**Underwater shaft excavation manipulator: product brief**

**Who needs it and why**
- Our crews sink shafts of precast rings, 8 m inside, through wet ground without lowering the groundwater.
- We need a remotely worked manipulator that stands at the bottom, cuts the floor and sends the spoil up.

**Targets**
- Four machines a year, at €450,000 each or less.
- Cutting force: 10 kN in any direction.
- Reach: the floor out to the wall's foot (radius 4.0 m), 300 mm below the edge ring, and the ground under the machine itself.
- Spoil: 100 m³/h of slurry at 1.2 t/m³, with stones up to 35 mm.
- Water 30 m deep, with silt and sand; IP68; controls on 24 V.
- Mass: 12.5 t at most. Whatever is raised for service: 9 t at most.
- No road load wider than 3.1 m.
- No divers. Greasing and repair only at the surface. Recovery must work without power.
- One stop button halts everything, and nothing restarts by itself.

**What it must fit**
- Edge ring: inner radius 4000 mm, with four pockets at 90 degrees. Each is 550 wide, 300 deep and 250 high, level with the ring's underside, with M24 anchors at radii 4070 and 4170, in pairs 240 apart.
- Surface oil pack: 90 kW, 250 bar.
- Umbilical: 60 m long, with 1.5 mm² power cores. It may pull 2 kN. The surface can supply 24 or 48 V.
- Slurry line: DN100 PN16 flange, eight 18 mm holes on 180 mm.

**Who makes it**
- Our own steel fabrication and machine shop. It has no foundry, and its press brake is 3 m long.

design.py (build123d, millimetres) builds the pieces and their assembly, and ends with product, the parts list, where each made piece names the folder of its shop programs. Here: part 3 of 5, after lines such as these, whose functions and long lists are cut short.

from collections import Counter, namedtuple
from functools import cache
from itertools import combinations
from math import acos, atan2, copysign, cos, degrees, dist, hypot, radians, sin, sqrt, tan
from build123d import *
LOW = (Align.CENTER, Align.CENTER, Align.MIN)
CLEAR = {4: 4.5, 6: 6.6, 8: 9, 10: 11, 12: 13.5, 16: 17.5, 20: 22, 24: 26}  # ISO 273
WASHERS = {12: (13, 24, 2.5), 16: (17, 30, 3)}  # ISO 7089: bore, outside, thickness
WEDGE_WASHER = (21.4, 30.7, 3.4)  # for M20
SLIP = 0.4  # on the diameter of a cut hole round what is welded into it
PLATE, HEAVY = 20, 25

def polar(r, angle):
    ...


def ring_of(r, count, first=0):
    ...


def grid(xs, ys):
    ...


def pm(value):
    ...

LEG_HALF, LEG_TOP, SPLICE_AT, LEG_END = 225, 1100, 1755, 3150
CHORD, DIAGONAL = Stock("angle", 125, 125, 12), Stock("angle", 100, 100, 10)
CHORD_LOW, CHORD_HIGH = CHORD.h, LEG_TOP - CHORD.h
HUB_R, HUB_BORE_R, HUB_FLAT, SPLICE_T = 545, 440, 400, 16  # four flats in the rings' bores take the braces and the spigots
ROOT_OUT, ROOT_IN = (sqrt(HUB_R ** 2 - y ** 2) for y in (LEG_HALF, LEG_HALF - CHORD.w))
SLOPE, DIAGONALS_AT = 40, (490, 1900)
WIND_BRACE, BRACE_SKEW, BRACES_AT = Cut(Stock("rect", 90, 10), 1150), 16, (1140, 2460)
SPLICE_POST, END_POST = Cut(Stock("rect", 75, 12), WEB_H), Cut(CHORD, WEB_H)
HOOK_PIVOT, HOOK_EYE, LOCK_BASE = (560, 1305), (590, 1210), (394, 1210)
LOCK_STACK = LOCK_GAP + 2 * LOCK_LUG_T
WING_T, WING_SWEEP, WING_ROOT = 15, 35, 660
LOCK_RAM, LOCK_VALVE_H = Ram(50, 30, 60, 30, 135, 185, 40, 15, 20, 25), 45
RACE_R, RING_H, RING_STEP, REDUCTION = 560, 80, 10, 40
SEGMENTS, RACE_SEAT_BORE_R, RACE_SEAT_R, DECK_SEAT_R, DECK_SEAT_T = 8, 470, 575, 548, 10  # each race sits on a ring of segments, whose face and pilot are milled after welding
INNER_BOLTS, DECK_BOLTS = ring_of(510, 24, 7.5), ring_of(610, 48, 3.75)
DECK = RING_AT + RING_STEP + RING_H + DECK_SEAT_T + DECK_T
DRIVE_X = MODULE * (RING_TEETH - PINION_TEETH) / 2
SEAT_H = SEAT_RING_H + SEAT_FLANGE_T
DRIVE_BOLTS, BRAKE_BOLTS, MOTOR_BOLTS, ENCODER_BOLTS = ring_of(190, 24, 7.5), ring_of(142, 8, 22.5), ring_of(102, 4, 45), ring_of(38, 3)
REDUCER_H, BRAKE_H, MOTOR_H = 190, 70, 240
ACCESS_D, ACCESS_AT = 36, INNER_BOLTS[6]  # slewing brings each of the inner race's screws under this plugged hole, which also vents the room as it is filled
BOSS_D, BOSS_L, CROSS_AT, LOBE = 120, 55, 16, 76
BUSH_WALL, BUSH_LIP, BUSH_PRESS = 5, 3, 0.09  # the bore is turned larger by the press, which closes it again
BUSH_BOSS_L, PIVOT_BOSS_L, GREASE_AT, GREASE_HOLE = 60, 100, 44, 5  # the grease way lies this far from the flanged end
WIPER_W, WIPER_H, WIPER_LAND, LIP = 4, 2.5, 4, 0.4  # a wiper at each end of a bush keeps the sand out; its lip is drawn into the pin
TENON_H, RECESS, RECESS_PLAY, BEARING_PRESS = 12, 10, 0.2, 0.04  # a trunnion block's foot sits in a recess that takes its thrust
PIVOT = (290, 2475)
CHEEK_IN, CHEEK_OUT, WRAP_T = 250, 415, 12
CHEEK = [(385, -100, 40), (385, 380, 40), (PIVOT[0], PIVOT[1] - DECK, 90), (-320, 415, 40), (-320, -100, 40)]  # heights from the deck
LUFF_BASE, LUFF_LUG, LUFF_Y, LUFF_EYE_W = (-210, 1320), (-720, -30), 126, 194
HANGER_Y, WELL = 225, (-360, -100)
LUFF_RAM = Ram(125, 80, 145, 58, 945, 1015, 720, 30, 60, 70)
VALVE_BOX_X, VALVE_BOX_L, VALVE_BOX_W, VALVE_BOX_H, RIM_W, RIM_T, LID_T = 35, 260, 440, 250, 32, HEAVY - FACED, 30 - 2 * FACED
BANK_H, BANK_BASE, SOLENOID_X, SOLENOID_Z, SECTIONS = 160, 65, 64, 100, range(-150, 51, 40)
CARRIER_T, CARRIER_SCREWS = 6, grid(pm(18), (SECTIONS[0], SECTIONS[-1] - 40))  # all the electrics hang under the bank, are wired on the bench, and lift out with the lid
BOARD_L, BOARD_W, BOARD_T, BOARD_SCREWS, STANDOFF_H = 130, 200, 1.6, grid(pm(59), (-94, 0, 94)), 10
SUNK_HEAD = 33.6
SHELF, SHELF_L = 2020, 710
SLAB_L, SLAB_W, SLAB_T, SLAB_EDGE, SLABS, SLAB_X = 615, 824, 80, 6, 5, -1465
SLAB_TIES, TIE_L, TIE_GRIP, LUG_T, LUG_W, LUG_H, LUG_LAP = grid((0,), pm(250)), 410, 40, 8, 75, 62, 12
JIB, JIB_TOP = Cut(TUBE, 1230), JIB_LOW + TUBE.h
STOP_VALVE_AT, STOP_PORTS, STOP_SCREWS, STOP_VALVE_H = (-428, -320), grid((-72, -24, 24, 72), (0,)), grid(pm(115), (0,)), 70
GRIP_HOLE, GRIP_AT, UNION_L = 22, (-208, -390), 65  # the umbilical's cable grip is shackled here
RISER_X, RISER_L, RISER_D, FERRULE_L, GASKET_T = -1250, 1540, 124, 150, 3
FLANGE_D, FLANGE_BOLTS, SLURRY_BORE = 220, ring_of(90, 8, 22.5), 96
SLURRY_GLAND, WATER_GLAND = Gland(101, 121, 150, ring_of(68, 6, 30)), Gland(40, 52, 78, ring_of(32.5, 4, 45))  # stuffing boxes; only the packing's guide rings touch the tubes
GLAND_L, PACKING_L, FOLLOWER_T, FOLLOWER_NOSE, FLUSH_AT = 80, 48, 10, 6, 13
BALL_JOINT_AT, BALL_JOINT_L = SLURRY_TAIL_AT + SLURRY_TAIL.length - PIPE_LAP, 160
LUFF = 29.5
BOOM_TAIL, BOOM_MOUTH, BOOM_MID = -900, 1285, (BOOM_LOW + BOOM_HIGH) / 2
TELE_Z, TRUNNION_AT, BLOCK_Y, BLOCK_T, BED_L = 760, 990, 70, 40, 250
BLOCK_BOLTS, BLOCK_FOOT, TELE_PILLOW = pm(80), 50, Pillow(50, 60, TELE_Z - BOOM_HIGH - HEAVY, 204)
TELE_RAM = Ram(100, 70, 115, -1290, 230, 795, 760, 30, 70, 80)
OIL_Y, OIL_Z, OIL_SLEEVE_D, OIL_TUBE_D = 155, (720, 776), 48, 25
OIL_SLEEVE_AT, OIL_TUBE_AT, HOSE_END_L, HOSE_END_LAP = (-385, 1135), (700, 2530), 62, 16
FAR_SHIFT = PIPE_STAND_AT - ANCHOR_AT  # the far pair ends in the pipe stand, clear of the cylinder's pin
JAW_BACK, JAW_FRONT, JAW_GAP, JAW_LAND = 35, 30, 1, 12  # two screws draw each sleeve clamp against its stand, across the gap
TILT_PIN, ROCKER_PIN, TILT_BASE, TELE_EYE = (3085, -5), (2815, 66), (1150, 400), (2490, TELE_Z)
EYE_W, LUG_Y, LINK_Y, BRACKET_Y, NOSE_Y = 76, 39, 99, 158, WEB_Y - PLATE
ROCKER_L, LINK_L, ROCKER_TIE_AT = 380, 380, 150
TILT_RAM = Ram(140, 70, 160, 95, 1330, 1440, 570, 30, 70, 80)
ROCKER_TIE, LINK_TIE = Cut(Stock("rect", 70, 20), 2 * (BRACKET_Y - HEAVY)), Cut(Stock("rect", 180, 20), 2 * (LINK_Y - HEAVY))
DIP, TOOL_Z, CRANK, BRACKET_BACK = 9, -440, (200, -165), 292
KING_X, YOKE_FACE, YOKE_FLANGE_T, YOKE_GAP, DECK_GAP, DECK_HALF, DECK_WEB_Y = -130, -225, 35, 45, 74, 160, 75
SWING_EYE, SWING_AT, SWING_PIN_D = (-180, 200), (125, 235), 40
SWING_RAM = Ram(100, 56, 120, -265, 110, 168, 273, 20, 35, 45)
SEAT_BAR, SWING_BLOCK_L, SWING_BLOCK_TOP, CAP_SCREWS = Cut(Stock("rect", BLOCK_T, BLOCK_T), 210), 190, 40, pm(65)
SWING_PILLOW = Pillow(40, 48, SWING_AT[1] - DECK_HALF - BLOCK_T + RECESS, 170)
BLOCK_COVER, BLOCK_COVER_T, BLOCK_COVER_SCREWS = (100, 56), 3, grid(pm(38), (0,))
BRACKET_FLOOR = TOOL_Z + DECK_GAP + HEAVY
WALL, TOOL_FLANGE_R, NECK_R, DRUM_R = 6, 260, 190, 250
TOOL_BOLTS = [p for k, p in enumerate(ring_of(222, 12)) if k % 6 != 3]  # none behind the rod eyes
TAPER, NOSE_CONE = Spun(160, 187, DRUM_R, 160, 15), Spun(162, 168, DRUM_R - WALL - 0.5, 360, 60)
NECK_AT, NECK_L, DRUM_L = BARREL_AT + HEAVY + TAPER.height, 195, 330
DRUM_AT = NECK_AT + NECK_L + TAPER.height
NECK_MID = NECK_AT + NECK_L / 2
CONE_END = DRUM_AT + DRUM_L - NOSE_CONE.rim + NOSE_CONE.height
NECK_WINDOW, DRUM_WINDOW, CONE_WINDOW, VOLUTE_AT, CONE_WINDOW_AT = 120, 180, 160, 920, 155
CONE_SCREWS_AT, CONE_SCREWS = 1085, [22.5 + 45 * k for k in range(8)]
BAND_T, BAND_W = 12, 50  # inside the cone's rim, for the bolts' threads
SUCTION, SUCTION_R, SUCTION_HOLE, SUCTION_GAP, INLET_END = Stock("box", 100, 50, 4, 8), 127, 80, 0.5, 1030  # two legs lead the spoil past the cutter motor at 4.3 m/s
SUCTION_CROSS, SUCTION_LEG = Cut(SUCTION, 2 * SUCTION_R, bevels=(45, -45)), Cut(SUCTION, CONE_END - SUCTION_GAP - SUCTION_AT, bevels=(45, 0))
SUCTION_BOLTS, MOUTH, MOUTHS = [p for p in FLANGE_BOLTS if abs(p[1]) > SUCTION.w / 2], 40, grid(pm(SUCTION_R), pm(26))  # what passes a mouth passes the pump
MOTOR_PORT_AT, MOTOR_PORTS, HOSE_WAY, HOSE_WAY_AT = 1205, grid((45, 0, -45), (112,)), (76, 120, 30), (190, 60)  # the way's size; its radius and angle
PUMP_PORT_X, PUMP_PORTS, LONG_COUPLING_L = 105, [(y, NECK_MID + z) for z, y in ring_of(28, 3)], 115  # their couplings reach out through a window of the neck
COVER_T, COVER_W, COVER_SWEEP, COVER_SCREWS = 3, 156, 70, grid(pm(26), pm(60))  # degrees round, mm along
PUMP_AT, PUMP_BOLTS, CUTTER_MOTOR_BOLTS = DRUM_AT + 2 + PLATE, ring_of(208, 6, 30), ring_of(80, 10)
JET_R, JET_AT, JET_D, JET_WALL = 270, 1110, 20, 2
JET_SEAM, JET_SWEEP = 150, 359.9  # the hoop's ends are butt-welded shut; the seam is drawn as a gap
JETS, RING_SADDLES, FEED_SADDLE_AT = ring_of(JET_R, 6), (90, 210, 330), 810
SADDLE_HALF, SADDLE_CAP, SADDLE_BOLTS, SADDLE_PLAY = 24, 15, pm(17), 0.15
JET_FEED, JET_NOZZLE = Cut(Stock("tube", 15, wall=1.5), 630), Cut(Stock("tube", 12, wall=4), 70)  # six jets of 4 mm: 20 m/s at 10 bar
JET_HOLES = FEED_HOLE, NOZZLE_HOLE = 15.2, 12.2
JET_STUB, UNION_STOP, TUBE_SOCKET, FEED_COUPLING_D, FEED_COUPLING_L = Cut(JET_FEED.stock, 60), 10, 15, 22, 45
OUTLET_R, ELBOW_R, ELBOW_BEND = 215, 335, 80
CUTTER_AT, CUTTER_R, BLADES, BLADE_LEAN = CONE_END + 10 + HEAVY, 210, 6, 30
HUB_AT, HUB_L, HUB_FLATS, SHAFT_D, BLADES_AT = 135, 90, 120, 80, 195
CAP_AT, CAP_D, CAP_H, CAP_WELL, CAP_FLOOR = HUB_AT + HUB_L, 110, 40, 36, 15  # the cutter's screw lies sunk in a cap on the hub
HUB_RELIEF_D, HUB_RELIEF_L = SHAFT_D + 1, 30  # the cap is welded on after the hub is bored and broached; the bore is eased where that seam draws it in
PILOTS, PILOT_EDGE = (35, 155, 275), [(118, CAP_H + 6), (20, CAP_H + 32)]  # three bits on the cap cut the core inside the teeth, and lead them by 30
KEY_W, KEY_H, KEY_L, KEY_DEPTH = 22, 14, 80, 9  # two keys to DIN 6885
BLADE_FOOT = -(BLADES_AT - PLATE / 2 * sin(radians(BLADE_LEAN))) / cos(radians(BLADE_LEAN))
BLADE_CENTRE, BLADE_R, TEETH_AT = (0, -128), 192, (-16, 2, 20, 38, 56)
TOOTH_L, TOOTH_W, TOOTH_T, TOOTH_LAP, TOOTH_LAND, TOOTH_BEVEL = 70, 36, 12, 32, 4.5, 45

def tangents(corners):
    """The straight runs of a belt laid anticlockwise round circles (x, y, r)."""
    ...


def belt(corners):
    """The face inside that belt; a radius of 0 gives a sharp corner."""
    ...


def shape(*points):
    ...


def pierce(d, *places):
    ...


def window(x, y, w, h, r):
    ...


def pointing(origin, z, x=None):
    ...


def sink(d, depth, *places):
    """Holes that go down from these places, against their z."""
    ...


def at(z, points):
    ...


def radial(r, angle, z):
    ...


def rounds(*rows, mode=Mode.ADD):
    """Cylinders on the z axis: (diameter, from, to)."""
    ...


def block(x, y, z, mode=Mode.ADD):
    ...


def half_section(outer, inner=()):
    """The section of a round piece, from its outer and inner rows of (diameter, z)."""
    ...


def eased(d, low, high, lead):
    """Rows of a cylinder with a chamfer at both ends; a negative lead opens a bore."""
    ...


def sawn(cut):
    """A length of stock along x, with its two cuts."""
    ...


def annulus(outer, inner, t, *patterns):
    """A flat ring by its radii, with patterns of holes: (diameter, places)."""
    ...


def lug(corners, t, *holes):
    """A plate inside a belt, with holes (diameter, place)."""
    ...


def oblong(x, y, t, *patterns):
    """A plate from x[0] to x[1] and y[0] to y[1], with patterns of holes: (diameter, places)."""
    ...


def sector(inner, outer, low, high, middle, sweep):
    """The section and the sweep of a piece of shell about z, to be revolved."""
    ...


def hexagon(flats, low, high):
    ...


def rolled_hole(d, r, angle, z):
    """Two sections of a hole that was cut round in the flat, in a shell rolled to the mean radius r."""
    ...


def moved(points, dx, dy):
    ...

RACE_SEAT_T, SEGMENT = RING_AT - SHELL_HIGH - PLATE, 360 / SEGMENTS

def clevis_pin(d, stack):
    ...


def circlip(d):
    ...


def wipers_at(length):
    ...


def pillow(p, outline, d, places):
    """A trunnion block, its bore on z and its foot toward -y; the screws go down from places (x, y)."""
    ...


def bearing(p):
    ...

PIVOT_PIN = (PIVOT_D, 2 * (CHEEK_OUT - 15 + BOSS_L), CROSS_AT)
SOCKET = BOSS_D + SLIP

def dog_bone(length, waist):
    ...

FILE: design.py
def make_rocker_tie():
    return sawn(ROCKER_TIE)


def make_link():
    return dog_bone(LINK_L, 110)


def make_link_tie():
    return sawn(LINK_TIE)


def make_bracket_side():
    corners = [(-5, BRACKET_FLOOR, 0), (BRACKET_BACK, BRACKET_FLOOR, 0), (BRACKET_BACK - 30, -125, 30), (60, 60, 20), (0, 0, LOBE), (-42, -290, 0)]
    return lug(corners, HEAVY, (SOCKET, (0, 0)), (SOCKET, CRANK))


def make_bracket_back():
    return oblong(pm(BRACKET_Y - HEAVY), (BRACKET_FLOOR, BRACKET_FLOOR + 90), PLATE)


def make_bracket_deck():
    corners = [(0, 15 - DECK_HALF, 15), (BRACKET_BACK, -DECK_HALF, 0), (BRACKET_BACK, DECK_HALF, 0), (0, DECK_HALF - 15, 15), (KING_X, 0, LOBE)]
    return lug(corners, HEAVY, (SOCKET, (KING_X, 0)))


def make_bracket_web():
    return oblong((0, BRACKET_BACK - 10), pm(DECK_GAP), PLATE)


def make_trunnion_seat():
    """In its block's frame. The two recesses of a side are milled in one cut after welding."""
    floor = -SWING_PILLOW.foot
    with BuildPart() as seat:
        block(pm(SEAT_BAR.length / 2), (floor + RECESS - BLOCK_T, floor + RECESS), (0, BLOCK_T))
        block(pm((SWING_PILLOW.tenon + RECESS_PLAY) / 2), (floor, 0), (0, BLOCK_T), Mode.SUBTRACT)
        sink(16, BLOCK_T, *[pointing((x, floor, BLOCK_T / 2), (0, 1, 0)) for x in CAP_SCREWS])
    return seat.part


def swing_block_outline(stock=0):
    low, half = -SWING_PILLOW.foot - stock, SWING_BLOCK_L / 2
    return [(-half, low, 0), (half, low, 0), (half, SWING_BLOCK_TOP, 0), (-half, SWING_BLOCK_TOP, 0)]


def make_swing_block():
    with BuildPart() as piece:
        add(pillow(SWING_PILLOW, swing_block_outline(), 16, grid(CAP_SCREWS, (SWING_BLOCK_TOP,))))
        sink(6, 16, *at(BLOCK_T, BLOCK_COVER_SCREWS))
    return piece.part


def make_swing_bearing():
    return bearing(SWING_PILLOW)


def make_block_cover():
    return oblong(*[pm(size / 2) for size in BLOCK_COVER], BLOCK_COVER_T, (CLEAR[6], BLOCK_COVER_SCREWS))


def make_yoke_plate():
    x, y = SWING_EYE
    reach = x - YOKE_FACE
    corners = [(YOKE_FACE, -y - reach, 0), (x, -y, reach), (KING_X, 0, LOBE), (x, y, reach), (YOKE_FACE, y + reach, 0)]
    return lug(corners, HEAVY, (SOCKET, (KING_X, 0)), (SWING_PIN_D, (x, y)), (SWING_PIN_D, (x, -y)))


def make_yoke_flange():
    return annulus(TOOL_FLANGE_R, 30, YOKE_FLANGE_T, (CLEAR[20], TOOL_BOLTS))


SWING_STACK = 2 * (YOKE_GAP + HEAVY)


def make_swing_pin():
    return clevis_pin(SWING_PIN_D, SWING_STACK)


def make_large_circlip():
    return circlip(SWING_PIN_D)


# The tool
def make_barrel_flange():
    return annulus(TOOL_FLANGE_R, NECK_R, HEAVY, (20, TOOL_BOLTS))


def spun_corners(s, inset=0):
    """Outline of a spun cone, or of its mandrel, in radius and height."""
    return [(0, inset, 0), (s.foot, 3 * WALL, 3 * WALL - inset), (s.mouth - 40, s.height - s.rim, 40 - inset), (s.mouth - inset, s.height, 0), (0, s.height, 0)]


def spun(s):
    with BuildPart() as cone:
        with BuildSketch(Plane.XZ):
            add(belt(spun_corners(s)))
            add(belt(spun_corners(s, WALL)), mode=Mode.SUBTRACT)
        revolve(axis=Axis.Z)
        rounds((2 * s.hole, 0, WALL), mode=Mode.SUBTRACT)
    return cone.part


def windows(d, r, z):
    for angle in range(0, 360, 90):
        loft(rolled_hole(d, r - WALL / 2, angle, z), ruled=True, mode=Mode.SUBTRACT)


def make_taper():
    return spun(TAPER)


def cover_screw_places(r, middle, z):
    return [radial(r, middle + turn, z + along) for turn, along in COVER_SCREWS]


def make_neck():
    with BuildPart() as neck:
        add(annulus(NECK_R, NECK_R - WALL, NECK_L))
        windows(NECK_WINDOW, NECK_R, NECK_L / 2)
        sink(6, 2 * WALL, *cover_screw_places(NECK_R, -90, NECK_L / 2))
    return neck.part


def make_name_plate():
    with BuildPart() as plate:
        revolve(*sector(NECK_R, NECK_R + COVER_T, 0, COVER_W, 0, COVER_SWEEP))
        sink(CLEAR[6], WALL, *cover_screw_places(NECK_R + COVER_T, 0, COVER_W / 2))
    return plate.part


def make_port_plate():
    with BuildPart() as plate:
        revolve(*sector(NECK_R, NECK_R + COVER_T, 0, COVER_W, 0, COVER_SWEEP))
        loft(rolled_hole(NECK_WINDOW, NECK_R + COVER_T / 2, 0, COVER_W / 2), ruled=True, mode=Mode.SUBTRACT)
    return plate.part


def make_rib():
    """x is the radius, y runs from the middle of the neck."""
    start, end = tangents(spun_corners(TAPER))[1]
    tip, half = start + (end - start) * 0.8, NECK_L / 2
    side = [(NECK_R, half - 12), (start.X + 4, half), (start.X, half + start.Y), (tip.X, half + tip.Y), (DRUM_R, half + tip.Y)]
    with BuildPart() as rib:
        with BuildSketch():
            shape(*side[::-1], *[(r, -z) for r, z in side])
        extrude(amount=2 * WALL)
    return rib.part


def make_drum():
    with BuildPart() as drum:
        add(annulus(DRUM_R, DRUM_R - WALL, DRUM_L))
        windows(DRUM_WINDOW, DRUM_R, VOLUTE_AT - DRUM_AT)
        sink(CLEAR[12], 2 * WALL, *[radial(DRUM_R, a, CONE_SCREWS_AT - DRUM_AT) for a in CONE_SCREWS])
    return drum.part


def make_pump_bulkhead():
    with BuildPart() as bulkhead:
        add(annulus(DRUM_R - WALL - SLIP / 2, 120, PLATE, (16, PUMP_BOLTS)))
        with BuildSketch():
            with PolarLocations(HOSE_WAY_AT[0], 1, HOSE_WAY_AT[1]):
                RectangleRounded(*HOSE_WAY)
        extrude(amount=PLATE, mode=Mode.SUBTRACT)
    return bulkhead.part


def make_nose_cone():
    with BuildPart() as cone:
        add(spun(NOSE_CONE))
        sink(CONE_WINDOW, DRUM_R / 2, *[radial(DRUM_R, a, CONE_WINDOW_AT) for a in range(0, 360, 90)])
        sink(CLEAR[12], 2 * WALL, *[radial(NOSE_CONE.mouth, a, CONE_END - CONE_SCREWS_AT) for a in CONE_SCREWS])
    return cone.part


BAND_R = NOSE_CONE.mouth - WALL - 0.1


def make_cone_band():
    with BuildPart() as band:
        add(annulus(BAND_R, BAND_R - BAND_T, BAND_W))
        sink(12, 2 * BAND_T, *[radial(BAND_R, a, BAND_W / 2) for a in CONE_SCREWS])
    return band.part


def make_suction_flange():
    return annulus(FLANGE_D / 2, SUCTION_HOLE / 2, PLATE, (CLEAR[16], SUCTION_BOLTS))

def make_suction_cross():
    with BuildPart() as cross:
        add(sawn(SUCTION_CROSS))
        sink(SUCTION_HOLE, SUCTION.h, (SUCTION_R, 0, 0))
    return cross.part


def make_suction_leg():
    """Ends just behind the nose plate; under water the gap draws 4% of the flow."""
    return sawn(SUCTION_LEG)


def make_nose_plate():
    with BuildPart() as plate:
        with BuildSketch():
            Circle(NOSE_CONE.foot + 4)
            pierce(120.4, (0, 0))
            pierce(CLEAR[12], *CUTTER_MOTOR_BOLTS)
            for x, y in MOUTHS:
                window(x, y, MOUTH, MOUTH, 5)
        extrude(amount=PLATE)
    return plate.part


def make_jet_ring():
    with BuildPart() as ring:
        with BuildSketch(Plane.XZ.rotated((0, 0, JET_SEAM + (360 - JET_SWEEP) / 2))):
            with Locations((JET_R, 0)):
                Circle(JET_D / 2)
                Circle(JET_D / 2 - JET_WALL, mode=Mode.SUBTRACT)
        revolve(axis=Axis.Z, revolution_arc=JET_SWEEP)
        sink(NOZZLE_HOLE, JET_D / 2, *at(JET_D / 2, JETS))
        sink(FEED_HOLE, JET_D / 2, pointing((0, -JET_R, -JET_D / 2), (0, 0, -1)))
    return ring.part


def make_jet_feed():
    return sawn(JET_FEED)


def make_jet_stub():
    return sawn(JET_STUB)


def make_jet_union():
    """Its two sockets end at z = 0 and z = UNION_STOP."""
    low, high, s = -TUBE_SOCKET, UNION_STOP + TUBE_SOCKET, JET_FEED.stock
    with BuildPart() as union:
        extrude(*hexagon(27, -4, UNION_STOP + 4))
        rounds((FEED_COUPLING_D, low, high))
        rounds((s.w - 2 * s.wall, low, high), (FEED_HOLE, low, 0), (FEED_HOLE, UNION_STOP, high), mode=Mode.SUBTRACT)
    return union.part


def make_feed_coupling():
    """Its socket ends at z = 0; the hose's swivel nut goes on its other end."""
    s = JET_FEED.stock
    with BuildPart() as coupling:
        extrude(*hexagon(27, -30, -20))
        rounds((FEED_COUPLING_D, -30, TUBE_SOCKET), (24, -FEED_COUPLING_L, -30))
        rounds((s.w - 2 * s.wall, -FEED_COUPLING_L, 0), (FEED_HOLE, 0, TUBE_SOCKET), mode=Mode.SUBTRACT)
    return coupling.part


def make_feed_stay():
    """Stands on a rib under the coupling, and takes the hose's pull."""
    with BuildPart() as stay:
        with BuildSketch():
            shape((DRUM_R, -WALL), (JET_R - 2, -15), (JET_R - 2, 15), (DRUM_R, WALL))
            pierce(FEED_COUPLING_D + SLIP, (JET_R, 0))
        extrude(amount=PLATE)
    return stay.part


def make_jet_nozzle():
    return sawn(JET_NOZZLE)


def clamp_half(d, side, hole, depth):
    """side: its corners on one side of the tube, outward; the bolts' holes go in from the last one."""
    with BuildPart() as plate:
        with BuildSketch():
            shape(*[(r, -y) for r, y in side], *side[::-1])
            pierce(d + SADDLE_PLAY, (JET_R, 0))
        extrude(amount=2 * WALL)
        sink(hole, depth, *[pointing((side[-1][0], y, WALL), (1, 0, 0)) for y in SADDLE_BOLTS])
    return plate.part


def saddle(d):
    return clamp_half(d, [(DRUM_R, 9), (DRUM_R + 3, SADDLE_HALF), (JET_R - JAW_GAP / 2, SADDLE_HALF)], 6, 15)


def saddle_cap(d):
    return clamp_half(d, [(JET_R + JAW_GAP / 2, SADDLE_HALF), (JET_R + SADDLE_CAP, SADDLE_HALF)], CLEAR[6], SADDLE_CAP)


def make_ring_cap():
    return saddle_cap(JET_D)


def make_feed_cap():
    return saddle_cap(JET_FEED.stock.w)


def make_ring_saddle():
    return saddle(JET_D)


def make_feed_saddle():
    return saddle(JET_FEED.stock.w)


def make_pump():
    """Piston motor, bearing housing and casing; it sucks from +z and delivers along +x."""
    with BuildPart() as pump:
        rounds((160, 470, 640), (200, 640, PUMP_AT), (460, PUMP_AT, PUMP_AT + PLATE), (240, PUMP_AT, 870), (140, 970, INLET_END), (FLANGE_D, INLET_END - PLATE, INLET_END))
        sink(140, PLATE, *at(PUMP_AT + PLATE, ring_of(215, len(PUMP_BOLTS))))  # leaves an ear for each screw
        revolve(half_section(eased(360, VOLUTE_AT - 65, VOLUTE_AT + 65, 30)))
        with Locations(pointing((0, 0, VOLUTE_AT), (1, 0, 0))):
            Cylinder(68, OUTLET_R, align=LOW)
        block((0, PUMP_PORT_X), pm(44), (NECK_MID - 36, NECK_MID + 50))
        sink(24, 20, *[pointing((PUMP_PORT_X, y, z), (1, 0, 0)) for y, z in PUMP_PORTS])
        sink(16, PLATE, *at(INLET_END, FLANGE_BOLTS))
        revolve(half_section(eased(324, VOLUTE_AT - 48, VOLUTE_AT + 48, 20)), mode=Mode.SUBTRACT)
        rounds((100, VOLUTE_AT, INLET_END), (50.1, 500, VOLUTE_AT), (120, 520, 620), (110, 690, 780), mode=Mode.SUBTRACT)
        sink(90, 80, radial(OUTLET_R, 0, VOLUTE_AT))
        sink(113, 30, radial(OUTLET_R, 0, VOLUTE_AT))  # G 4
        sink(CLEAR[16], PLATE, *at(PUMP_AT + PLATE, PUMP_BOLTS))
    return pump.part


def make_impeller():
    with BuildPart() as impeller:
        rounds((50, 502, VOLUTE_AT), (116, 530, 619), (270, VOLUTE_AT - 42, VOLUTE_AT - 28))
        with BuildSketch(Plane.XY.offset(VOLUTE_AT - 28)):
            with PolarLocations(0, 4):
                SlotArc(RadiusArc((50, 0), (40, 118), -85, mode=Mode.PRIVATE), 14)
        extrude(amount=70)
    return impeller.part


def make_discharge_elbow():
    """Leaves the casing along +x and turns back toward the wrist."""
    bend, end = (ELBOW_R - ELBOW_BEND, 0, VOLUTE_AT), VOLUTE_AT - ELBOW_BEND
    with BuildPart() as elbow:
        with BuildSketch(Plane(bend, z_dir=(1, 0, 0))) as mouth:
            Circle(113 / 2)
            Circle(SLURRY_BORE / 2, mode=Mode.SUBTRACT)
        revolve(axis=Axis((bend[0], 0, end), (0, 1, 0)), revolution_arc=90)
        extrude(mouth.sketch, OUTLET_R - 28 - bend[0])
        with BuildSketch(Plane((ELBOW_R, 0, end))):
            Circle(72)
            Circle(SLURRY_BORE / 2, mode=Mode.SUBTRACT)
        extrude(amount=-90)  # the hose's ferrule
    return elbow.part


SHAFT_END = CUTTER_AT + HUB_AT + HUB_L - 1
KEY_PLACES = [radial(SHAFT_D / 2 - KEY_DEPTH, angle, CUTTER_AT + HUB_AT + HUB_L / 2) for angle in (0, 180)]


def key_face():
    with BuildSketch() as face:
        SlotOverall(KEY_L, KEY_W)
    return face.sketch


def make_cutter_motor():
    with BuildPart() as motor:
        rounds((170, 1130, CONE_END), (200, CONE_END - 30, CONE_END), (120, CONE_END, CONE_END + 130))
        block(pm(70), (0, MOTOR_PORTS[0][1] + 23), (MOTOR_PORT_AT, MOTOR_PORT_AT + 60))
        sink(24, 20, *at(MOTOR_PORT_AT + 20, MOTOR_PORTS))
        rounds((SHAFT_D + 0.1, 1160, CONE_END + 130), (130, 1190, 1310), (104, CONE_END + 10, CONE_END + 100), mode=Mode.SUBTRACT)
        sink(12, 26, *at(CONE_END, CUTTER_MOTOR_BOLTS))
    return motor.part


def make_cutter_shaft():
    with BuildPart() as shaft:
        rounds((SHAFT_D - 0.04, 1162, SHAFT_END), (126, 1192, 1308), (110, CONE_END + 131, CUTTER_AT + HUB_AT))  # rotor; face seal and shoulder
        rounds((103.8, CONE_END + 11, CONE_END + 36), (103.8, CONE_END + 74, CONE_END + 99))  # bearings
        for place in KEY_PLACES:
            extrude(place * key_face(), KEY_H, mode=Mode.SUBTRACT)
        sink(20, 50, (0, 0, SHAFT_END))
    return shaft.part


def make_key():
    with BuildPart() as key:
        extrude(key_face(), KEY_H)
    return key.part


KEYWAY_TO = SHAFT_D / 2 + 5.4


def make_cutter_hub():
    with BuildPart() as hub:
        with BuildSketch():
            RegularPolygon(HUB_FLATS / 2, BLADES, major_radius=False, rotation=30)
            Circle(SHAFT_D / 2, mode=Mode.SUBTRACT)
            Rectangle(2 * KEYWAY_TO, KEY_W, mode=Mode.SUBTRACT)
        extrude(amount=HUB_L)
        rounds((HUB_RELIEF_D, HUB_L - HUB_RELIEF_L, HUB_L), mode=Mode.SUBTRACT)
    return hub.part


def make_cutter_cap():
    with BuildPart() as cap:
        rounds((CAP_D, 0, CAP_H))
        with Locations((0, 0, CAP_H)):
            CounterBoreHole(CLEAR[20] / 2, CAP_WELL / 2, CAP_H - CAP_FLOOR, CAP_H)
    return cap.part


def make_pilot_bit():
    """x is the radius, y runs ahead from the hub's face; it is notched over the cap, and cuts with its underside."""
    (outer, low), (inner, high) = PILOT_EDGE
    ahead = Vector(high - low, outer - inner).normalized()
    with BuildPart() as bit:
        with BuildSketch():
            shape((inner, CAP_H), (CAP_D / 2, CAP_H), (CAP_D / 2, 0), (HUB_FLATS / 2 + 5, 0), (outer, low - 14), *PILOT_EDGE)
        extrude(amount=TOOTH_T)
        split(bisect_by=Plane((outer, low, TOOTH_LAND), z_dir=ahead * sin(radians(TOOTH_BEVEL)) + Vector(0, 0, cos(radians(TOOTH_BEVEL)))), keep=Keep.BOTTOM)
    return bit.part


def make_cutter_ring():
    return annulus(CUTTER_R, NOSE_CONE.foot + 10, HEAVY)


def make_blade():
    with BuildPart() as blade:
        with BuildSketch():
            with Locations(BLADE_CENTRE):
                Circle(BLADE_R)
            Polygon((HUB_FLATS / 2, BLADE_FOOT), (CUTTER_R, BLADE_FOOT), (CUTTER_R, 45), (HUB_FLATS / 2, 45), align=None, mode=Mode.INTERSECT)
            pierce(300, (-15, -155))
        extrude(amount=PLATE)
    return blade.part


def make_tooth():
    with BuildPart() as tooth:
        block((0, TOOTH_L), pm(TOOTH_W / 2), (0, TOOTH_T))
        split(bisect_by=Plane((TOOTH_L, 0, TOOTH_LAND), z_dir=(sin(radians(TOOTH_BEVEL)), 0, cos(radians(TOOTH_BEVEL)))), keep=Keep.BOTTOM)
    return tooth.part


# Standard screws and nuts, class 8.8 in zinc flake: the head stands on z = 0. Each thread gets a medium-strength locking compound
HEXAGONS = {6: (10, 4, 5.2), 10: (16, 6.4, 8.4), 12: (18, 7.5, 10.8), 16: (24, 10, 14.8), 20: (30, 12.5, 18), 24: (36, 15, 21.5)}  # flats, head, nut
SOCKETS = {4: (7, 3), 6: (10, 5), 8: (13, 6), 10: (16, 8), 12: (18, 10), 16: (24, 14), 20: (30, 17)}  # head, key
SCREWS = {
    "Splice bolt": ("ISO4017", 24, 60), "Race screw": ("ISO4762", 20, 85), "Deck bolt": ("ISO4017", 20, 80), "Drive screw": ("ISO4762", 16, 50),
    "Brake screw": ("ISO4762", 12, 90), "Housing screw": ("ISO4762", 12, 40), "Encoder screw": ("ISO4762", 6, 20), "Cross screw": ("ISO4762", 16, 120),
    "Lid screw": ("ISO4762", 10, 45), "Board screw": ("ISO4762", 4, 8), "Sensor screw": ("ISO4762", 4, 10), "Fishplate bolt": ("ISO4017", 16, 40),
    "Mast bolt": ("ISO4017", 16, 70), "Flange bolt": ("ISO4017", 16, 40), "Side pad bolt": ("ISO4017", 12, 40), "Guide bolt": ("ISO4017", 12, 35),
    "Mouth pad bolt": ("ISO4017", 12, 35), "Tail pad screw": ("ISO4762", 12, 25), "Block bolt": ("ISO4017", 20, 70), "Clamp screw": ("ISO4762", 10, 130),
    "Cap screw": ("ISO4762", 16, 110), "Tool bolt": ("ISO4017", 20, 60), "Pump screw": ("ISO4762", 16, 40), "Cone bolt": ("ISO4017", 12, 25), "Plate screw": ("ISO4762", 6, 10),
    "Cutter bolt": ("ISO4762", 20, 50), "Bank screw": ("ISO4762", 12, 80), "Stop valve screw": ("ISO4762", 12, 90), "Gland screw": ("ISO4762", 6, 20), "Carrier screw": ("ISO4762", 6, 16),
    "Mount screw": ("ISO4762", 8, 30), "Jaw screw": ("ISO4762", 10, 45), "Saddle bolt": ("ISO4017", 6, 25),
}


def make_screw(name):
    standard, d, length = SCREWS[name]
    with BuildPart() as piece:
        if standard == "ISO4017":
            extrude(*hexagon(HEXAGONS[d][0], 0, HEXAGONS[d][1]))
        else:
            rounds((SOCKETS[d][0], 0, d))
            extrude(*hexagon(SOCKETS[d][1], 0.45 * d, d), mode=Mode.SUBTRACT)
        rounds((d, -length, 0))
    return piece.part


def make_tail_screw():
    with BuildPart() as piece:
        revolve(half_section([(SUNK_HEAD, 0), (16, (16 - SUNK_HEAD) / 2), (16, -2 * PLATE)]))
        extrude(*hexagon(10, -6, 0), mode=Mode.SUBTRACT)
    return piece.part


def nut(d):
    with BuildPart() as piece:
        extrude(*hexagon(HEXAGONS[d][0], 0, HEXAGONS[d][2]))
        rounds((d, 0, HEXAGONS[d][2]), mode=Mode.SUBTRACT)
    return piece.part


def washer(bore, outside, t):
    return annulus(outside / 2, bore / 2, t)


def make_pad_washer():
    return washer(*WASHERS[12])


def make_fishplate_washer():
    return washer(*WASHERS[16])


def make_wedge_washer():
    return washer(*WEDGE_WASHER)


def make_splice_nut():
    return nut(24)


def make_tie_nut():
    return nut(20)


def make_tie_rod():
    with BuildPart() as rod:
        rounds((20, -TIE_L, 0))
    return rod.part


def make_mast_nut():
    return nut(16)


# Materials other than structural steel, and what is bought
S355 = "structural steel S355"
MATERIALS = {
    "hardened shaft steel": "pivot_pin luff_pin eye_pin tilt_pin rocker_pin crank_pin knee_pin king_pin",
    "alloy steel 42CrMo4": "lock_pin hook_pin swing_pin hub_spigot",
    "stainless steel 316": "slurry_tube tube_nose water_tube slurry_tail runner jet_ring jet_feed jet_stub jet_nozzle ring_cap feed_cap slurry_gland water_gland slurry_follower water_follower slurry_mount water_mount pad_shim side_shim",
    "phosphor bronze": "pin_bush pivot_bush",
    "acetal (POM)": "side_pad mouth_pad tail_pad hose_guide cradle",
    "mild steel S235": "slab top_slab corner_lug",
    "wear steel 450 HB": "tooth pilot_bit",
    "rubber NBR": "flange_gasket",
    "FR4": "node_board",
}
GREY, YELLOW, WHITE, BLUE, BLACK, ORANGE = (colour + " paint" for colour in ("#4b4d58", "#f2a30f", "#e4e2da", "#1478d2", "#1e1f24", "#e2562a"))
COARSE = {4: 0.7, 6: 1, 10: 1.5, 12: 1.75, 16: 2, 20: 2.5}
PAINTED_SCREWS = {**dict.fromkeys(("Splice bolt", "Deck bolt", "Drive screw", "Brake screw"), GREY), **dict.fromkeys(("Side pad bolt", "Mouth pad bolt", "Block bolt", "Cap screw"), YELLOW)}


def material_of(folder):
    return next((material for material, folders in MATERIALS.items() if folder in folders.split()), S355)


def tapped(d, top, depth, points=((0, 0),), pitch=None, male=False):
    return [{"male": male, "d": d, "pitch": pitch or COARSE[d], "from": [x, y, top], "to": [x, y, top - depth]} for x, y in points]


def bought(name, kg, finish, *threads, material="steel"):
    return {"bought": name, "grams": round(kg * 1000, 1), "material": material, "finish": finish, **({"threads": sum(threads, [])} if threads else {})}


def cylinder(name, c, barrel_kg, rod_kg):
    title = f"subsea hydraulic cylinder {c.bore}/{c.rod} x {c.stroke}, 250 bar, sealed greaseless eyes, " + ("pilot-operated check valves, stroke probe" if c is LOCK_RAM else "holding valves, stroke and pressure probes")
    return {name + " barrel": bought(title, barrel_kg, BLUE), name + " rod": bought(title, rod_kg, "chrome")}


SLEWING_RING = "four-point ball slewing ring 1286 x 90, sealed, hardened internal teeth m10 z90"
SLEW_DRIVE = f"slew drive: planetary gearbox {REDUCTION}:1 with pinion m10 z14, spring-set disc brake, and axial piston motor 80 cm3 with reliefs and brake-release shuttle valve"
DREDGE_PUMP = "submersible dredge pump DN100, 120 m3/h at 25 m, with axial piston motor 56 cm3"
CUTTER_MOTOR = "low-speed hydraulic motor 1000 cm3 with taper roller bearings and face seal"
OIL_LINE, BALL_JOINT, RISER_HOSE = "telescopic oil tube 48/25 x 760, 250 bar", "ball joint DN100 PN16", f"flanged dredge hose DN100 PN16, {RISER_L} long"
PORT_THREAD, JOINT_THREADS = tapped(24, 0, 16, pitch=1.5, male=True), tapped(16, BALL_JOINT_L, PLATE, FLANGE_BOLTS)
G4 = {"d": 113, "pitch": 2.309, "from": [OUTLET_R, 0, VOLUTE_AT], "to": [OUTLET_R - 30, 0, VOLUTE_AT]}
MOTOR_THREADS = tapped(24, MOTOR_PORT_AT, -20, MOTOR_PORTS, 1.5)
PUMP_THREADS = [{"male": False, "d": 24, "pitch": 1.5, "from": [PUMP_PORT_X, y, z], "to": [PUMP_PORT_X - 20, y, z]} for y, z in PUMP_PORTS]
TUBE_THREAD = [{"male": True, "d": 24, "pitch": 1.5, "from": [OIL_TUBE_AT[1], 0, 0], "to": [OIL_TUBE_AT[1] - HOSE_END_LAP, 0, 0]}]
UNION_THREAD = tapped(24, -PLATE / 2, UNION_L - PLATE / 2, pitch=1.5, male=True)
FLUSH_THREAD = tapped(10, 0, 8, pitch=1, male=True)
PACKING = "split packing set {0.tube} x {0.packing} x {1}: two scrapers, two guide rings and a chevron seal, rubber NBR and fabric"
BEARING = "self-lubricating plain bearing {0.trunnion} x {0.bore} x {1} for sea water, with a lip seal at each end"
BOUGHT = {
    **{kind: {"bought": f"{standard} M{d}x{length}", **({"finish": PAINTED_SCREWS[kind]} if kind in PAINTED_SCREWS else {})} for kind, (standard, d, length) in SCREWS.items()},
    **cylinder("Lock", LOCK_RAM, 2.2, 1.3), **cylinder("Luff", LUFF_RAM, 52, 47), **cylinder("Telescope", TELE_RAM, 45, 65),
    **cylinder("Tilt", TILT_RAM, 69, 50), **cylinder("Swing", SWING_RAM, 22, 11),
    "Splice nut": {"bought": "ISO4032 M24", "finish": GREY},
    "Tie nut": {"bought": "ISO4032 M20"},
    "Pad washer": {"bought": "ISO7089 M12"},
    "Fishplate washer": {"bought": "ISO7089 M16"},
    "Wedge washer": bought("wedge-locking washer pair M20, DIN 25201", 0.01, "stainless steel", material="stainless steel"),
    "Tie rod": bought("stud bolt M20 x 410, 8.8, threaded at both ends", 1.0, "zinc steel", tapped(20, 0, 50, male=True), tapped(20, 50 - TIE_L, 50, male=True)),
    "Mast nut": {"bought": "ISO4032 M16"},
    "Tail screw": bought("countersunk socket screw ISO 10642 M16 x 40", 0.08, YELLOW, tapped(16, -9, 31, male=True)),
    "Small circlip": bought("shaft circlip DIN 471 25 x 1.2, groove 23.9 x 1.3", 0.002, "stainless steel", material="stainless steel"),
    "Large circlip": bought("shaft circlip DIN 471 40 x 1.75, groove 37.5 x 1.85", 0.006, "stainless steel", material="stainless steel"),
    "Grease nipple": bought("stainless cone-head lubricating nipple M10x1", 0.006, "stainless steel", tapped(10, 0, 5.5, pitch=1, male=True)),
    "Key": bought("parallel key DIN6885 A 22 x 14 x 80, steel C45", 0.18, "steel"),
    "Slurry seal": bought(PACKING.format(SLURRY_GLAND, PACKING_L), 0.22, "black rubber", material="rubber NBR"),
    "Water seal": bought(PACKING.format(WATER_GLAND, PACKING_L), 0.055, "black rubber", material="rubber NBR"),
    "Flush tap": bought("plain pipe fitting M10x1 for 6 mm", 0.02, "stainless steel", FLUSH_THREAD, material="stainless steel"),
    "Flush nipple": bought("pipe fitting M10x1 for 6 mm, with 1.5 mm orifice and a non-return valve that opens toward its thread", 0.025, "stainless steel", FLUSH_THREAD, material="stainless steel"),
    "Jet union": bought("socket-weld pipe union for 15 mm tube", 0.1, "stainless steel", material="stainless steel"),
    "Feed coupling": bought("socket-weld hose coupling for 15 mm tube, M24x1.5 with 24 degree cone", 0.13, "stainless steel", material="stainless steel"),
    "Gear seal": bought("face lip seal for slewing rings, 860 x 32, rubber NBR", 1.0, "black rubber", material="rubber NBR"),
    "Access plug": bought("screw plug DIN 908 M36x1.5, with captive seal", 0.15, "stainless steel", tapped(ACCESS_D, 0, 16, pitch=1.5, male=True), material="stainless steel"),
    "Release valve": bought("screw-in shuttle valve M24x1.5, 400 bar, two 24 degree cones, with bonded seal", 0.6, "stainless steel", PORT_THREAD),
    "Pin wiper": bought("wiper ring 70 x 75 x 4, rubber NBR", 0.003, "black rubber", material="rubber NBR"),
    "Pivot wiper": bought("wiper ring 80 x 85 x 4, rubber NBR", 0.003, "black rubber", material="rubber NBR"),
    "Telescope bearing": bought(BEARING.format(TELE_PILLOW, BLOCK_T), 0.29, "phosphor bronze", material="phosphor bronze"),
    "Swing bearing": bought(BEARING.format(SWING_PILLOW, BLOCK_T), 0.18, "phosphor bronze", material="phosphor bronze"),
    "Box seal": bought("O-ring 370 x 4, rubber NBR", 0.018, "black rubber", material="rubber NBR"),
    "Eye bolt": bought("eye bolt DIN580 M10, 230 kg, stainless A2", 0.1, "stainless steel", tapped(10, 0, 17, male=True), material="stainless steel"),
    "Inner race": bought(SLEWING_RING, 203, "steel"),
    "Outer race": bought(SLEWING_RING, 178, GREY, tapped(20, RING_STEP + RING_H, 50, DECK_BOLTS)),
    "Slew reducer": bought(SLEW_DRIVE, 115, GREY, tapped(12, REDUCER_H, 28, BRAKE_BOLTS)),
    "Slew brake": bought(SLEW_DRIVE, 36, GREY, tapped(12, BRAKE_H, 28, MOTOR_BOLTS)),
    "Slew motor": bought(SLEW_DRIVE, 30, GREY, tapped(6, MOTOR_H, 15, ENCODER_BOLTS)),
    "Slew pinion": bought(SLEW_DRIVE, 39, "steel"),
    "Slew sun shaft": bought(SLEW_DRIVE, 15, "steel"),
    "Slew motor shaft": bought(SLEW_DRIVE, 7, "steel"),
    "Slew encoder": bought("magnetic multi-turn absolute encoder, CANopen, 24 V 1 W, IP68", 1.1, "stainless steel"),
    "Valve bank": bought("proportional valve bank, face-mounted on O-rings, six open-centre sections with port reliefs, twelve solenoids 24 V 0.8 A", 42, "blackened steel",
                         tapped(6, -BANK_H, -20, CARRIER_SCREWS)),
    "Stop valve": bought("subsea dump valve block, 250 bar, 150 l/min, two normally open bypass valves, two solenoids 24 V 0.8 A", 10, "stainless steel",
                         tapped(24, STOP_VALVE_H, 20, STOP_PORTS, 1.5), tapped(24, 0, -20, STOP_PORTS, 1.5), material="stainless steel"),
    "Converter": bought("potted DC/DC converter, 36 to 75 V in, 24 V 10 A out, fused", 0.35, "aluminium", material="aluminium"),
    "Standoff": bought("hexagon standoff M4 x 10, male and female", 0.003, "brass", tapped(4, 0, 6, male=True), tapped(4, STANDOFF_H, 8), material="brass"),
    "Tilt sensor": bought("two-axis inclinometer, CANopen, 24 V 1 W", 0.15, "aluminium", material="aluminium"),
    "Leak probe": bought("float switch M10 for oil and water, 5 V", 0.05, "stainless steel", tapped(10, 0, CARRIER_T, male=True)),
    "Relief valve": bought("housing relief valve M24x1.5, opens outward at 0.5 bar", 0.18, "stainless steel", PORT_THREAD),
    "Bulkhead union": bought("bulkhead union M24x1.5, 24 degree cone at both ends, 400 bar", 0.3, "stainless steel", UNION_THREAD),
    "Feed through": bought("wet-mate feed-through M24x1.5, a socket at each end, 12 poles, 10 A", 0.35, "brass", UNION_THREAD, material="brass"),
    "Bulkhead nut": bought("bulkhead lock nut M24x1.5", 0.035, "stainless steel", tapped(24, 10, 10, pitch=1.5)),
    "Hose end": bought("crimped hose end with swivel nut M24x1.5", 0.25, "stainless steel", tapped(24, 0, -HOSE_END_LAP, pitch=1.5)),
    "Depth gauge": bought("pressure transmitter 0 to 6 bar, M24x1.5, 24 V, 0.5 to 4.5 V out", 0.35, "stainless steel", PORT_THREAD),
    "Hose coupling": bought("hose coupling M24x1.5, 24 degree cone, with bonded seal", 0.2, "stainless steel", PORT_THREAD),
    "Long coupling": bought("extended hose coupling M24x1.5 x 115, 24 degree cone, with bonded seal", 0.45, "stainless steel", PORT_THREAD),
    "Subsea socket": bought("wet-mate bulkhead connector M24x1.5, 12 poles, 10 A", 0.2, "brass", PORT_THREAD, material="brass"),
    "Riser": bought(RISER_HOSE, 9, "black rubber", material="rubber NR"),
    "Riser end": bought(RISER_HOSE, 7, "zinc steel"),
    "Riser joint": bought(BALL_JOINT + ", flange and hose end", 17, "zinc steel", JOINT_THREADS),
    "Boom joint": bought(BALL_JOINT + ", flange and weld socket", 17, BLUE, JOINT_THREADS),
    "Hose tail": bought("flanged hose end DN100 PN16", 9, "zinc steel"),
    "Oil sleeve": bought(OIL_LINE, 10, YELLOW),
    "Oil tube": bought(OIL_LINE, 3, "chrome", TUBE_THREAD),
    "Tube clamp": bought("stacked pipe clamp DIN 3015-2: two bodies 70 x 30 x 48 for 25 mm tube, with locking plate and cover plate", 0.35, "#2f8f6a plastic", material="PP"),
    "Pump": bought(DREDGE_PUMP, 122, GREY, [{"male": False, **G4}], PUMP_THREADS, tapped(16, INLET_END, PLATE, FLANGE_BOLTS)),
    "Impeller": bought(DREDGE_PUMP, 22, "stainless steel", material="stainless steel"),
    "Discharge elbow": bought("swivel hose elbow 90 degrees, G 4 to DN100", 10, GREY, [{"male": True, **G4, "to": [OUTLET_R - 28, 0, VOLUTE_AT]}]),
    "Cutter motor": bought(CUTTER_MOTOR, 42, BLACK, tapped(12, CONE_END, 26, CUTTER_MOTOR_BOLTS), MOTOR_THREADS),
    "Cutter shaft": bought(CUTTER_MOTOR, 31, "steel", tapped(20, SHAFT_END, 50)),
}


# Placing and grouping
Copy = namedtuple("Copy", "name kind frame place solid way travel alone")
HERE, X, Y, Z = Location(), Vector(1, 0, 0), Vector(0, 1, 0), Vector(0, 0, 1)
SIDE, INSIDE, RADIAL = (lambda c: Y * copysign(1, c.Y)), (lambda c: Y * -copysign(1, c.Y)), (lambda c: Vector(c.X, c.Y).normalized())  # ways in, by a piece's centre
EDGE_TO_EDGE = [{"End post", "Outer chord"}, *({"Nose cheek", f"Stick {side}"} for side in ("floor", "top")), *({"Stick web", f"Nose {side}"} for side in ("floor", "top"))]
CLAMPED = [{"Ring saddle", "Jet ring"}, {"Feed saddle", "Jet feed"}]
PIECES, COUNT, GROUPS = {}, Counter(), []


@cache
def built(make, *sizes):
    return make(*sizes)


def point(place, *p):
    return (place * Pos(*p)).position


def heading(place, way):
    return point(place, *way) - place.position


def xyz(vector):
    return [round(v, 4) + 0.0 for v in vector]


class Group:
    """Copies that go together at one stage, in their order. A group with several frames stands once in each."""

    def __init__(self, name, body, frames=(HERE,), paint=None):
        """paint: the colour of a weldment."""
        self.name, self.body, self.frames, self.paint, self.copies = name, body, frames, paint, []
        GROUPS.append(self)

    def add(self, make, places=(HERE,), way=None, travel=None, kind=None, solid=None, alone=False, **words):
        """way: where each copy comes from, in the group's frame; along its own z if left out."""
        folder = make.__name__.removeprefix("make_")
        kind, solid, first = kind or folder.replace("_", " ").capitalize(), solid or built(make), len(self.copies)
        material = material_of(folder)
        PIECES.setdefault(kind, {**(BOUGHT.get(kind) or {"folder": folder, "material": material, "finish": self.paint or material}), **words})
        for k, frame in enumerate(self.frames):
            for place in places:
                COUNT[kind] += 1
                local = heading(place, Z) if way is None else way(point(place, *solid.center())) if callable(way) else way
                self.copies.append(Copy(f"{kind}-{COUNT[kind]}", kind, k, frame * place, frame * place * solid, heading(frame, local), travel, alone))
        return [c.solid for c in self.copies[first:]]

    def screws(self, kind, places, travel=None, alone=False):
        return self.add(make_screw, places, None, travel or SCREWS[kind][2] + 5, kind, built(make_screw, kind), alone)

    def names(self, kind=None, frame=None):
        return [c.name for c in self.copies if kind in (None, c.kind) and frame in (None, c.frame)]

    def steps(self, frame=None):
        """One step a copy; the parts of a bought unit, and like screws that go in the same way, share one."""
        steps, last = [], None
        for c in (c for c in self.copies if frame in (None, c.frame)):
            key = (PIECES[c.kind].get("bought", c.name), xyz(c.way), c.frame)
            if key == last and not c.alone:
                steps[-1]["put"].append(c.name)
            else:
                steps.append({"put": [c.name], "from": xyz(c.way), "travel": c.travel or 150})
            last = key
        return steps

    def aside(self, way, travel, *more, frame=None):
        """Builds the group on the bench, with more steps, and brings it in; way is in its frame."""
        steps = []
        for k in range(len(self.frames)) if frame is None else (frame,):
            name = f"{self.name} {k + 1}" if len(self.frames) > 1 else self.name
            steps += [{"group": name, "steps": self.steps(k) + [s for part in more for s in part]}, {"put": ["@" + name], "from": xyz(heading(self.frames[k], way)), "travel": travel}]
        return steps


def seams(copies):
    """The pieces of a weldment are welded wherever a corner of one lies on another."""
    corners = {c.name: [tuple(v) for v in c.solid.vertices()] for c in copies}
    boxes = {c.name: list(zip(box.min, box.max)) for c in copies for box in [c.solid.bounding_box(optimal=False)]}
    lies_on = lambda a, b: any(all(low - 1 < v < high + 1 for v, (low, high) in zip(p, boxes[b.name])) and b.solid.distance_to(p) < SLIP + 0.1 for p in corners[a.name])
    return [[b.name, a.name, "weld"] for a, b in combinations(copies, 2) if {a.kind, b.kind} not in EDGE_TO_EDGE + CLAMPED and (lies_on(b, a) or lies_on(a, b))]


def upright(y):
    """For a plate drawn in x and z, which lies on the near side of y."""
    return Pos(0, y, 0) * Rot(90, 0, 0)


def pair(inside, t):
    return [upright(-inside), upright(inside + t)]


def across(x):
    """For a plate drawn in y and z, which lies beyond x."""
    return Plane.YZ.offset(x).location


def standing(x, y, z):
    """For a bar drawn along x."""
    return Pos(x, y, z) * Rot(0, -90, 0)


def each(frames, places):
    return [frame * place for frame in frames for place in places]


def lifted(z, points, frame=HERE):
    return [frame * Pos(x, y, z) for x, y in points]


def turns(*angles):
    return [Rot(0, 0, angle) for angle in angles]


def on_pin(centre, y, sign=1, mark=Z):
    """On a pin through centre (x, z), standing at y and pointing along sign x Y, with its cross hole toward mark."""
    return [pointing((centre[0], y, centre[1]), Y * sign, mark)]


def outward(centre, y, mark=Z):
    return on_pin(centre, -y, -1, mark) + on_pin(centre, y, 1, mark)


def inward(centre, y, mark=Z):
    return on_pin(centre, -y, 1, mark) + on_pin(centre, y, -1, mark)


def cross_screws(*bosses):
    return each([b for some in bosses for b in some], [radial(BOSS_D / 2, 0, BOSS_L - CROSS_AT)])


def nipples(bosses):
    return each(bosses, [radial(BOSS_D / 2, 0, GREASE_AT)])


def aimed(a, b, y=0):
    """At a (x, z), with x toward b."""
    return Pos(a[0], y, a[1]) * Rot(0, -degrees(atan2(b[1] - a[1], b[0] - a[0])), 0)


def on_wrap(run, along):
    """On a straight of the cheek's wrap, this far from its start, with z outward."""
    a, b = tangents(CHEEK)[run]
    return Pos(0, 0, DECK) * aimed(tuple(a + (b - a).normalized() * along), tuple(a))


def wipers(bosses, length):
    """Both ends of each bush, with the lips outward."""
    first, second = (z + WIPER_W / 2 for z in wipers_at(length))
    return each(bosses, [Pos(0, 0, first) * Rot(180, 0, 0), Pos(0, 0, second)])


def side_view(place, p):
    v = point(place, p[0], 0, p[1])
    return v.X, v.Z


def elbow_of(a, first, b, second):
    """Where two links from a and b meet, on the left of the line from a to b."""
    span = dist(a, b)
    angle = degrees(atan2(b[1] - a[1], b[0] - a[0]) + acos((span ** 2 + first ** 2 - second ** 2) / (2 * span * first)))
    return moved([polar(first, angle)], *a)[0]


if __name__ == "__main__":
    FLIP, LEGS, LOCKS = Rot(180, 0, 0), turns(45, 135, 225, 315), turns(0, 90, 180, 270)
    BOOM = Pos(PIVOT[0], 0, PIVOT[1]) * Rot(0, LUFF, 0)
    ON_NOSE = Pos(TILT_PIN[0], 0, TILT_PIN[1]) * Rot(0, -LUFF - DIP, 0)
    BRACKET = BOOM * ON_NOSE
    WRIST = BRACKET * Pos(0, 0, TOOL_Z)
    TOOL = WRIST * pointing((0, 0, 0), -X, Z)
    DRUM, CONE, CUTTER = Rot(0, 0, 45), Pos(0, 0, CONE_END) * FLIP, Pos(0, 0, CUTTER_AT)
    DRIVE, BOX = Pos(DRIVE_X, 0, DECK + SEAT_H), Pos(VALVE_BOX_X, 0, 0)
    CRANK_PIN, LUFF_TIP = side_view(ON_NOSE, CRANK), side_view(BOOM, LUFF_LUG)
    KNEE = elbow_of(ROCKER_PIN, ROCKER_L, CRANK_PIN, LINK_L)
    ROCKER, LINK = aimed(ROCKER_PIN, KNEE), aimed(KNEE, CRANK_PIN)
    SWING_BARRELS = [pointing((SWING_AT[0], s * SWING_AT[1], 0), Z.cross(way) * -s, way) for s in pm(1) for way in [Vector(SWING_EYE[0] - SWING_AT[0], s * (SWING_EYE[1] - SWING_AT[1]))]]

    hub = Group("hub", "base", paint=GREY)
    roots = Group("inner leg", "base", LEGS, GREY)
    legs = Group("outer leg", "base", LEGS, GREY)
    splices, spigots = Group("splice", "base", LEGS), Group("spigots", "base")
    pedestal = Group("pedestal", "base", paint=GREY)
    hooks = Group("hook", "hook {}", LOCKS, YELLOW)
    lock_barrels, lock_rods = Group("lock barrel", "lock barrel {}", LOCKS), Group("lock rod", "lock rod {}", LOCKS)
    hook_pins, lock_pins = Group("hook pin", "lock rod {}", LOCKS), Group("lock pins", "base", LOCKS)
    inner_race, outer_race, race_screws = Group("inner race", "base"), Group("outer race", "turret"), Group("race screws", "base")
    turret = Group("turret", "turret", paint=GREY)
    LUFFERS = [aimed(LUFF_BASE, LUFF_TIP, y) * FLIP for y in pm(LUFF_Y)]
    luff_barrels, luff_rods = Group("luff barrel", "luff barrel {}", LUFFERS), Group("luff rod", "luff rod {}", LUFFERS)
    gear_seal, luff_pin, deck_bolts = (Group(name, "turret") for name in ("gear seal", "luff pin", "deck bolts"))
    drive_case, pinion, rotor = Group("slew drive", "turret", [DRIVE]), Group("pinion", "pinion", [DRIVE]), Group("rotor", "rotor", [DRIVE])
    drive_screws = Group("drive screws", "turret", [DRIVE])
    box_seal, lid, lid_screws = (Group(name, "turret", [BOX]) for name in ("box seal", "valve box lid", "lid screws"))
    boom = Group("outer boom", "boom", [BOOM], YELLOW)
    water_spool, slurry_spool = Group("water spool", "boom", [BOOM], BLUE), Group("slurry spool", "boom", [BOOM], YELLOW)
    boom_bushes, clamps, pads, boom_pins = (Group(name, "boom", [BOOM]) for name in ("boom bushes", "clamps", "pads", "boom pins"))
    TRUNNION = BOOM * Pos(TRUNNION_AT, 0, TELE_Z)
    tele_barrel, tele_rod = Group("telescope barrel", "telescope barrel", [TRUNNION]), Group("telescope rod", "telescope rod", [TRUNNION])
    BLOCKS = each([TRUNNION], on_pin((0, 0), -BLOCK_Y, -1, X) + on_pin((0, 0), BLOCK_Y, 1, -X))
    blocks, block_bolts = Group("trunnion block", "boom", BLOCKS), Group("block bolts", "boom", [TRUNNION])
    stick = Group("inner boom", "stick", [BOOM], WHITE)
    TILTER = BOOM * aimed(TILT_BASE, KNEE)
    tilt_barrel, tilt_rod = Group("tilt barrel", "tilt barrel", [TILTER]), Group("tilt rod", "tilt rod", [TILTER])
    stick_parts, eye_pin, nose_parts = (Group(name, "stick", [BOOM]) for name in ("stick parts", "eye pin", "nose parts"))
    OIL_LINES = [BOOM * Pos(FAR_SHIFT * (y > 0), y, z) for y, z in grid(pm(OIL_Y), OIL_Z)]
    oil_sleeves, oil_tubes = Group("oil sleeve", "boom", OIL_LINES), Group("oil tube", "stick", OIL_LINES)

    pivot_pin = Group("pivot pin", "turret")
    near_side, far_side = Group("mast foot", "turret", paint=GREY), Group("far side", "turret")
    tail, tail_bolts = Group("tail", "turret", paint=YELLOW), Group("tail bolts", "turret")
    bottom_slab = Group("bottom slab", "turret")
    SLAB_PLACES = [Pos(SLAB_X, 0, SHELF + SLAB_T * k) for k in range(SLABS)]
    slabs, top_slab = Group("slab", "turret", SLAB_PLACES[1:-1], BLACK), Group("top slab", "turret", SLAB_PLACES[-1:], BLACK)
    mast, mast_parts = Group("mast", "turret", paint=GREY), Group("mast parts", "turret")
    STOP_VALVE = Pos(*STOP_VALVE_AT, JIB_TOP + PLATE)
    stop_valve, stop_screws = Group("stop valve", "turret", [STOP_VALVE]), Group("stop valve screws", "turret", [STOP_VALVE])
    rocker, rocker_bushes = Group("rocker", "rocker", [BOOM * ROCKER], BLUE), Group("rocker bushes", "rocker", [BOOM * ROCKER])
    link, link_bushes = Group("link", "link", [BOOM * LINK], BLUE), Group("link bushes", "link", [BOOM * LINK])
    bracket, bracket_bushes = Group("bracket", "bracket", [BRACKET], YELLOW), Group("bracket bushes", "bracket", [BRACKET])
    wrist_pins, knee_pin = Group("wrist pins", "stick", [BOOM]), Group("knee pin", "rocker", [BOOM * ROCKER])
    crank_pin, king_pin = Group("crank pin", "bracket", [BRACKET]), Group("king pin", "tool", [WRIST])
    SEATS = [Pos(SWING_AT[0], s * SWING_AT[1], 0) * Rot(0, 0, 90 - 90 * s) * Rot(0, turn, 0) * Pos(0, 0, DECK_GAP) for s in pm(1) for turn in (180, 0)]
    swing_blocks, caps = Group("swing block", "bracket", each([WRIST], SEATS)), Group("swing block screws", "bracket", [WRIST])
    yoke, swing_pins = Group("yoke", "tool", [WRIST], WHITE), Group("swing pins", "tool", [WRIST])
    SWINGERS = each([WRIST], SWING_BARRELS)
    swing_barrels, swing_rods = Group("swing barrel", "swing barrel {}", SWINGERS), Group("swing rod", "swing rod {}", SWINGERS)
    barrel, jets, suction, cone = (Group(name, "tool", [TOOL], GREY) for name in ("barrel", "jets", "suction pipe", "nose cone"))
    jet_caps = Group("jet caps", "tool", [TOOL])
    pump, impeller, pump_parts = Group("pump", "tool", [TOOL * DRUM]), Group("impeller", "impeller", [TOOL]), Group("pump parts", "tool", [TOOL * DRUM])
    motor, motor_screws, suction_screws, cone_bolts, tool_bolts = (Group(name, "tool", [TOOL]) for name in ("cutter motor", "motor screws", "suction screws", "cone bolts", "tool bolts"))
    shaft, key, cutter_screw = (Group(name, "cutter", [TOOL]) for name in ("cutter shaft", "key", "cutter screw"))
    cutter = Group("cutter", "cutter", [TOOL * CUTTER], ORANGE)

    # Places that several pieces share
    LOWER = [Pos(0, LEG_HALF, CHORD_LOW) * FLIP], [Pos(0, -LEG_HALF, CHORD_LOW) * Rot(270, 0, 0)]
    UPPER = [Pos(0, -LEG_HALF, CHORD_HIGH)], [Pos(0, LEG_HALF, CHORD_HIGH) * Rot(90, 0, 0)]
    ROOT, OUTER = [Pos(ROOT_OUT, 0, 0)], [Pos(SPLICE_AT + SPLICE_T, 0, 0)]
    RIGHT_DIAGONALS = [[Pos(x, -LEG_HALF, CHORD_HIGH) * Rot(0, SLOPE, 0)] for x in DIAGONALS_AT]
    LEFT_DIAGONALS = [[Pos(x, LEG_HALF, CHORD_HIGH) * Rot(0, SLOPE, 0) * Rot(90, 0, 0)] for x in DIAGONALS_AT]
    BRACES = [[Pos(x, 0, CHORD_HIGH + CHORD.wall + WIND_BRACE.stock.h / 2) * Rot(0, 0, -BRACE_SKEW) * Pos(-WIND_BRACE.length / 2, 0, 0)] for x in BRACES_AT]
    POSTS = [[pointing((SPLICE_AT + s * (SPLICE_T + SPLICE_POST.stock.w / 2), y, CHORD_LOW), Y, Z) for y in pm(LEG_HALF - SPLICE_POST.stock.h / 2)] for s in pm(1)]
    WINGS = [Pos(WING_ROOT, s * 1.5 * HEAVY, 0) * Rot(0, 0, s * (90 + WING_SWEEP)) * upright(WING_T * (s < 0)) for s in pm(1)]
    CLIP = Pos(0, 0, LOCK_STACK + 0.55), Pos(0, 0, SWING_STACK + 0.55)
    EYE_PIN_AT, HOOK_PIN_AT, BASE_PIN_AT = (on_pin(centre, -LOCK_STACK / 2) for centre in (HOOK_EYE, HOOK_PIVOT, LOCK_BASE))
    SEAT_RING = turns(*(SEGMENT * (k + 0.5) for k in range(SEGMENTS)))
    ON_DECK, MID = Pos(0, 0, DECK), Pos(0, 0, BOOM_MID)
    HALVES = [MID, MID * FLIP]
    PIVOT_BOSSES, PIVOT_LOCK = inward((0, 0), CHEEK_IN - BUSH_LIP - 1, -Z), on_pin(PIVOT, PIVOT_PIN[1] / 2 - BOSS_L)
    BASE_LOCK, LUG_LOCK = on_pin(LUFF_BASE, HANGER_Y, 1, -Z), on_pin(LUFF_LUG, HANGER_Y, 1, -Z)
    TILT_BASE_LOCK, EYE_LOCK = on_pin(TILT_BASE, LUG_Y), on_pin(TELE_EYE, LUG_Y, 1, X)
    NOSE_LOCKS = on_pin(TILT_PIN, NOSE_Y), on_pin(ROCKER_PIN, NOSE_Y)
    OUTER_BUSH = NOSE_Y - BUSH_LIP - 1
    ROCKER_BOSSES, BRACKET_BOSSES = inward((0, 0), OUTER_BUSH, -X), inward((0, 0), OUTER_BUSH)
    LINK_BOSSES = inward((0, 0), LINK_Y) + inward((LINK_L, 0), LINK_Y)
    KNEE_LOCK, CRANK_LOCK = on_pin((ROCKER_L, 0), BRACKET_Y, -1, X), on_pin(CRANK, BRACKET_Y, -1, X)
    YOKE_BOSS, KING_LOCK = ([pointing((KING_X, 0, s * (YOKE_GAP + HEAVY)), Z * -s, Y)] for s in pm(1))
    KING_BOSSES = [pointing((KING_X, 0, TOOL_Z + s * DECK_GAP), Z * s, -Y) for s in pm(1)]
    SWING_PINS = [Pos(SWING_EYE[0], y, SWING_STACK / 2) * FLIP for y in pm(SWING_EYE[1])]
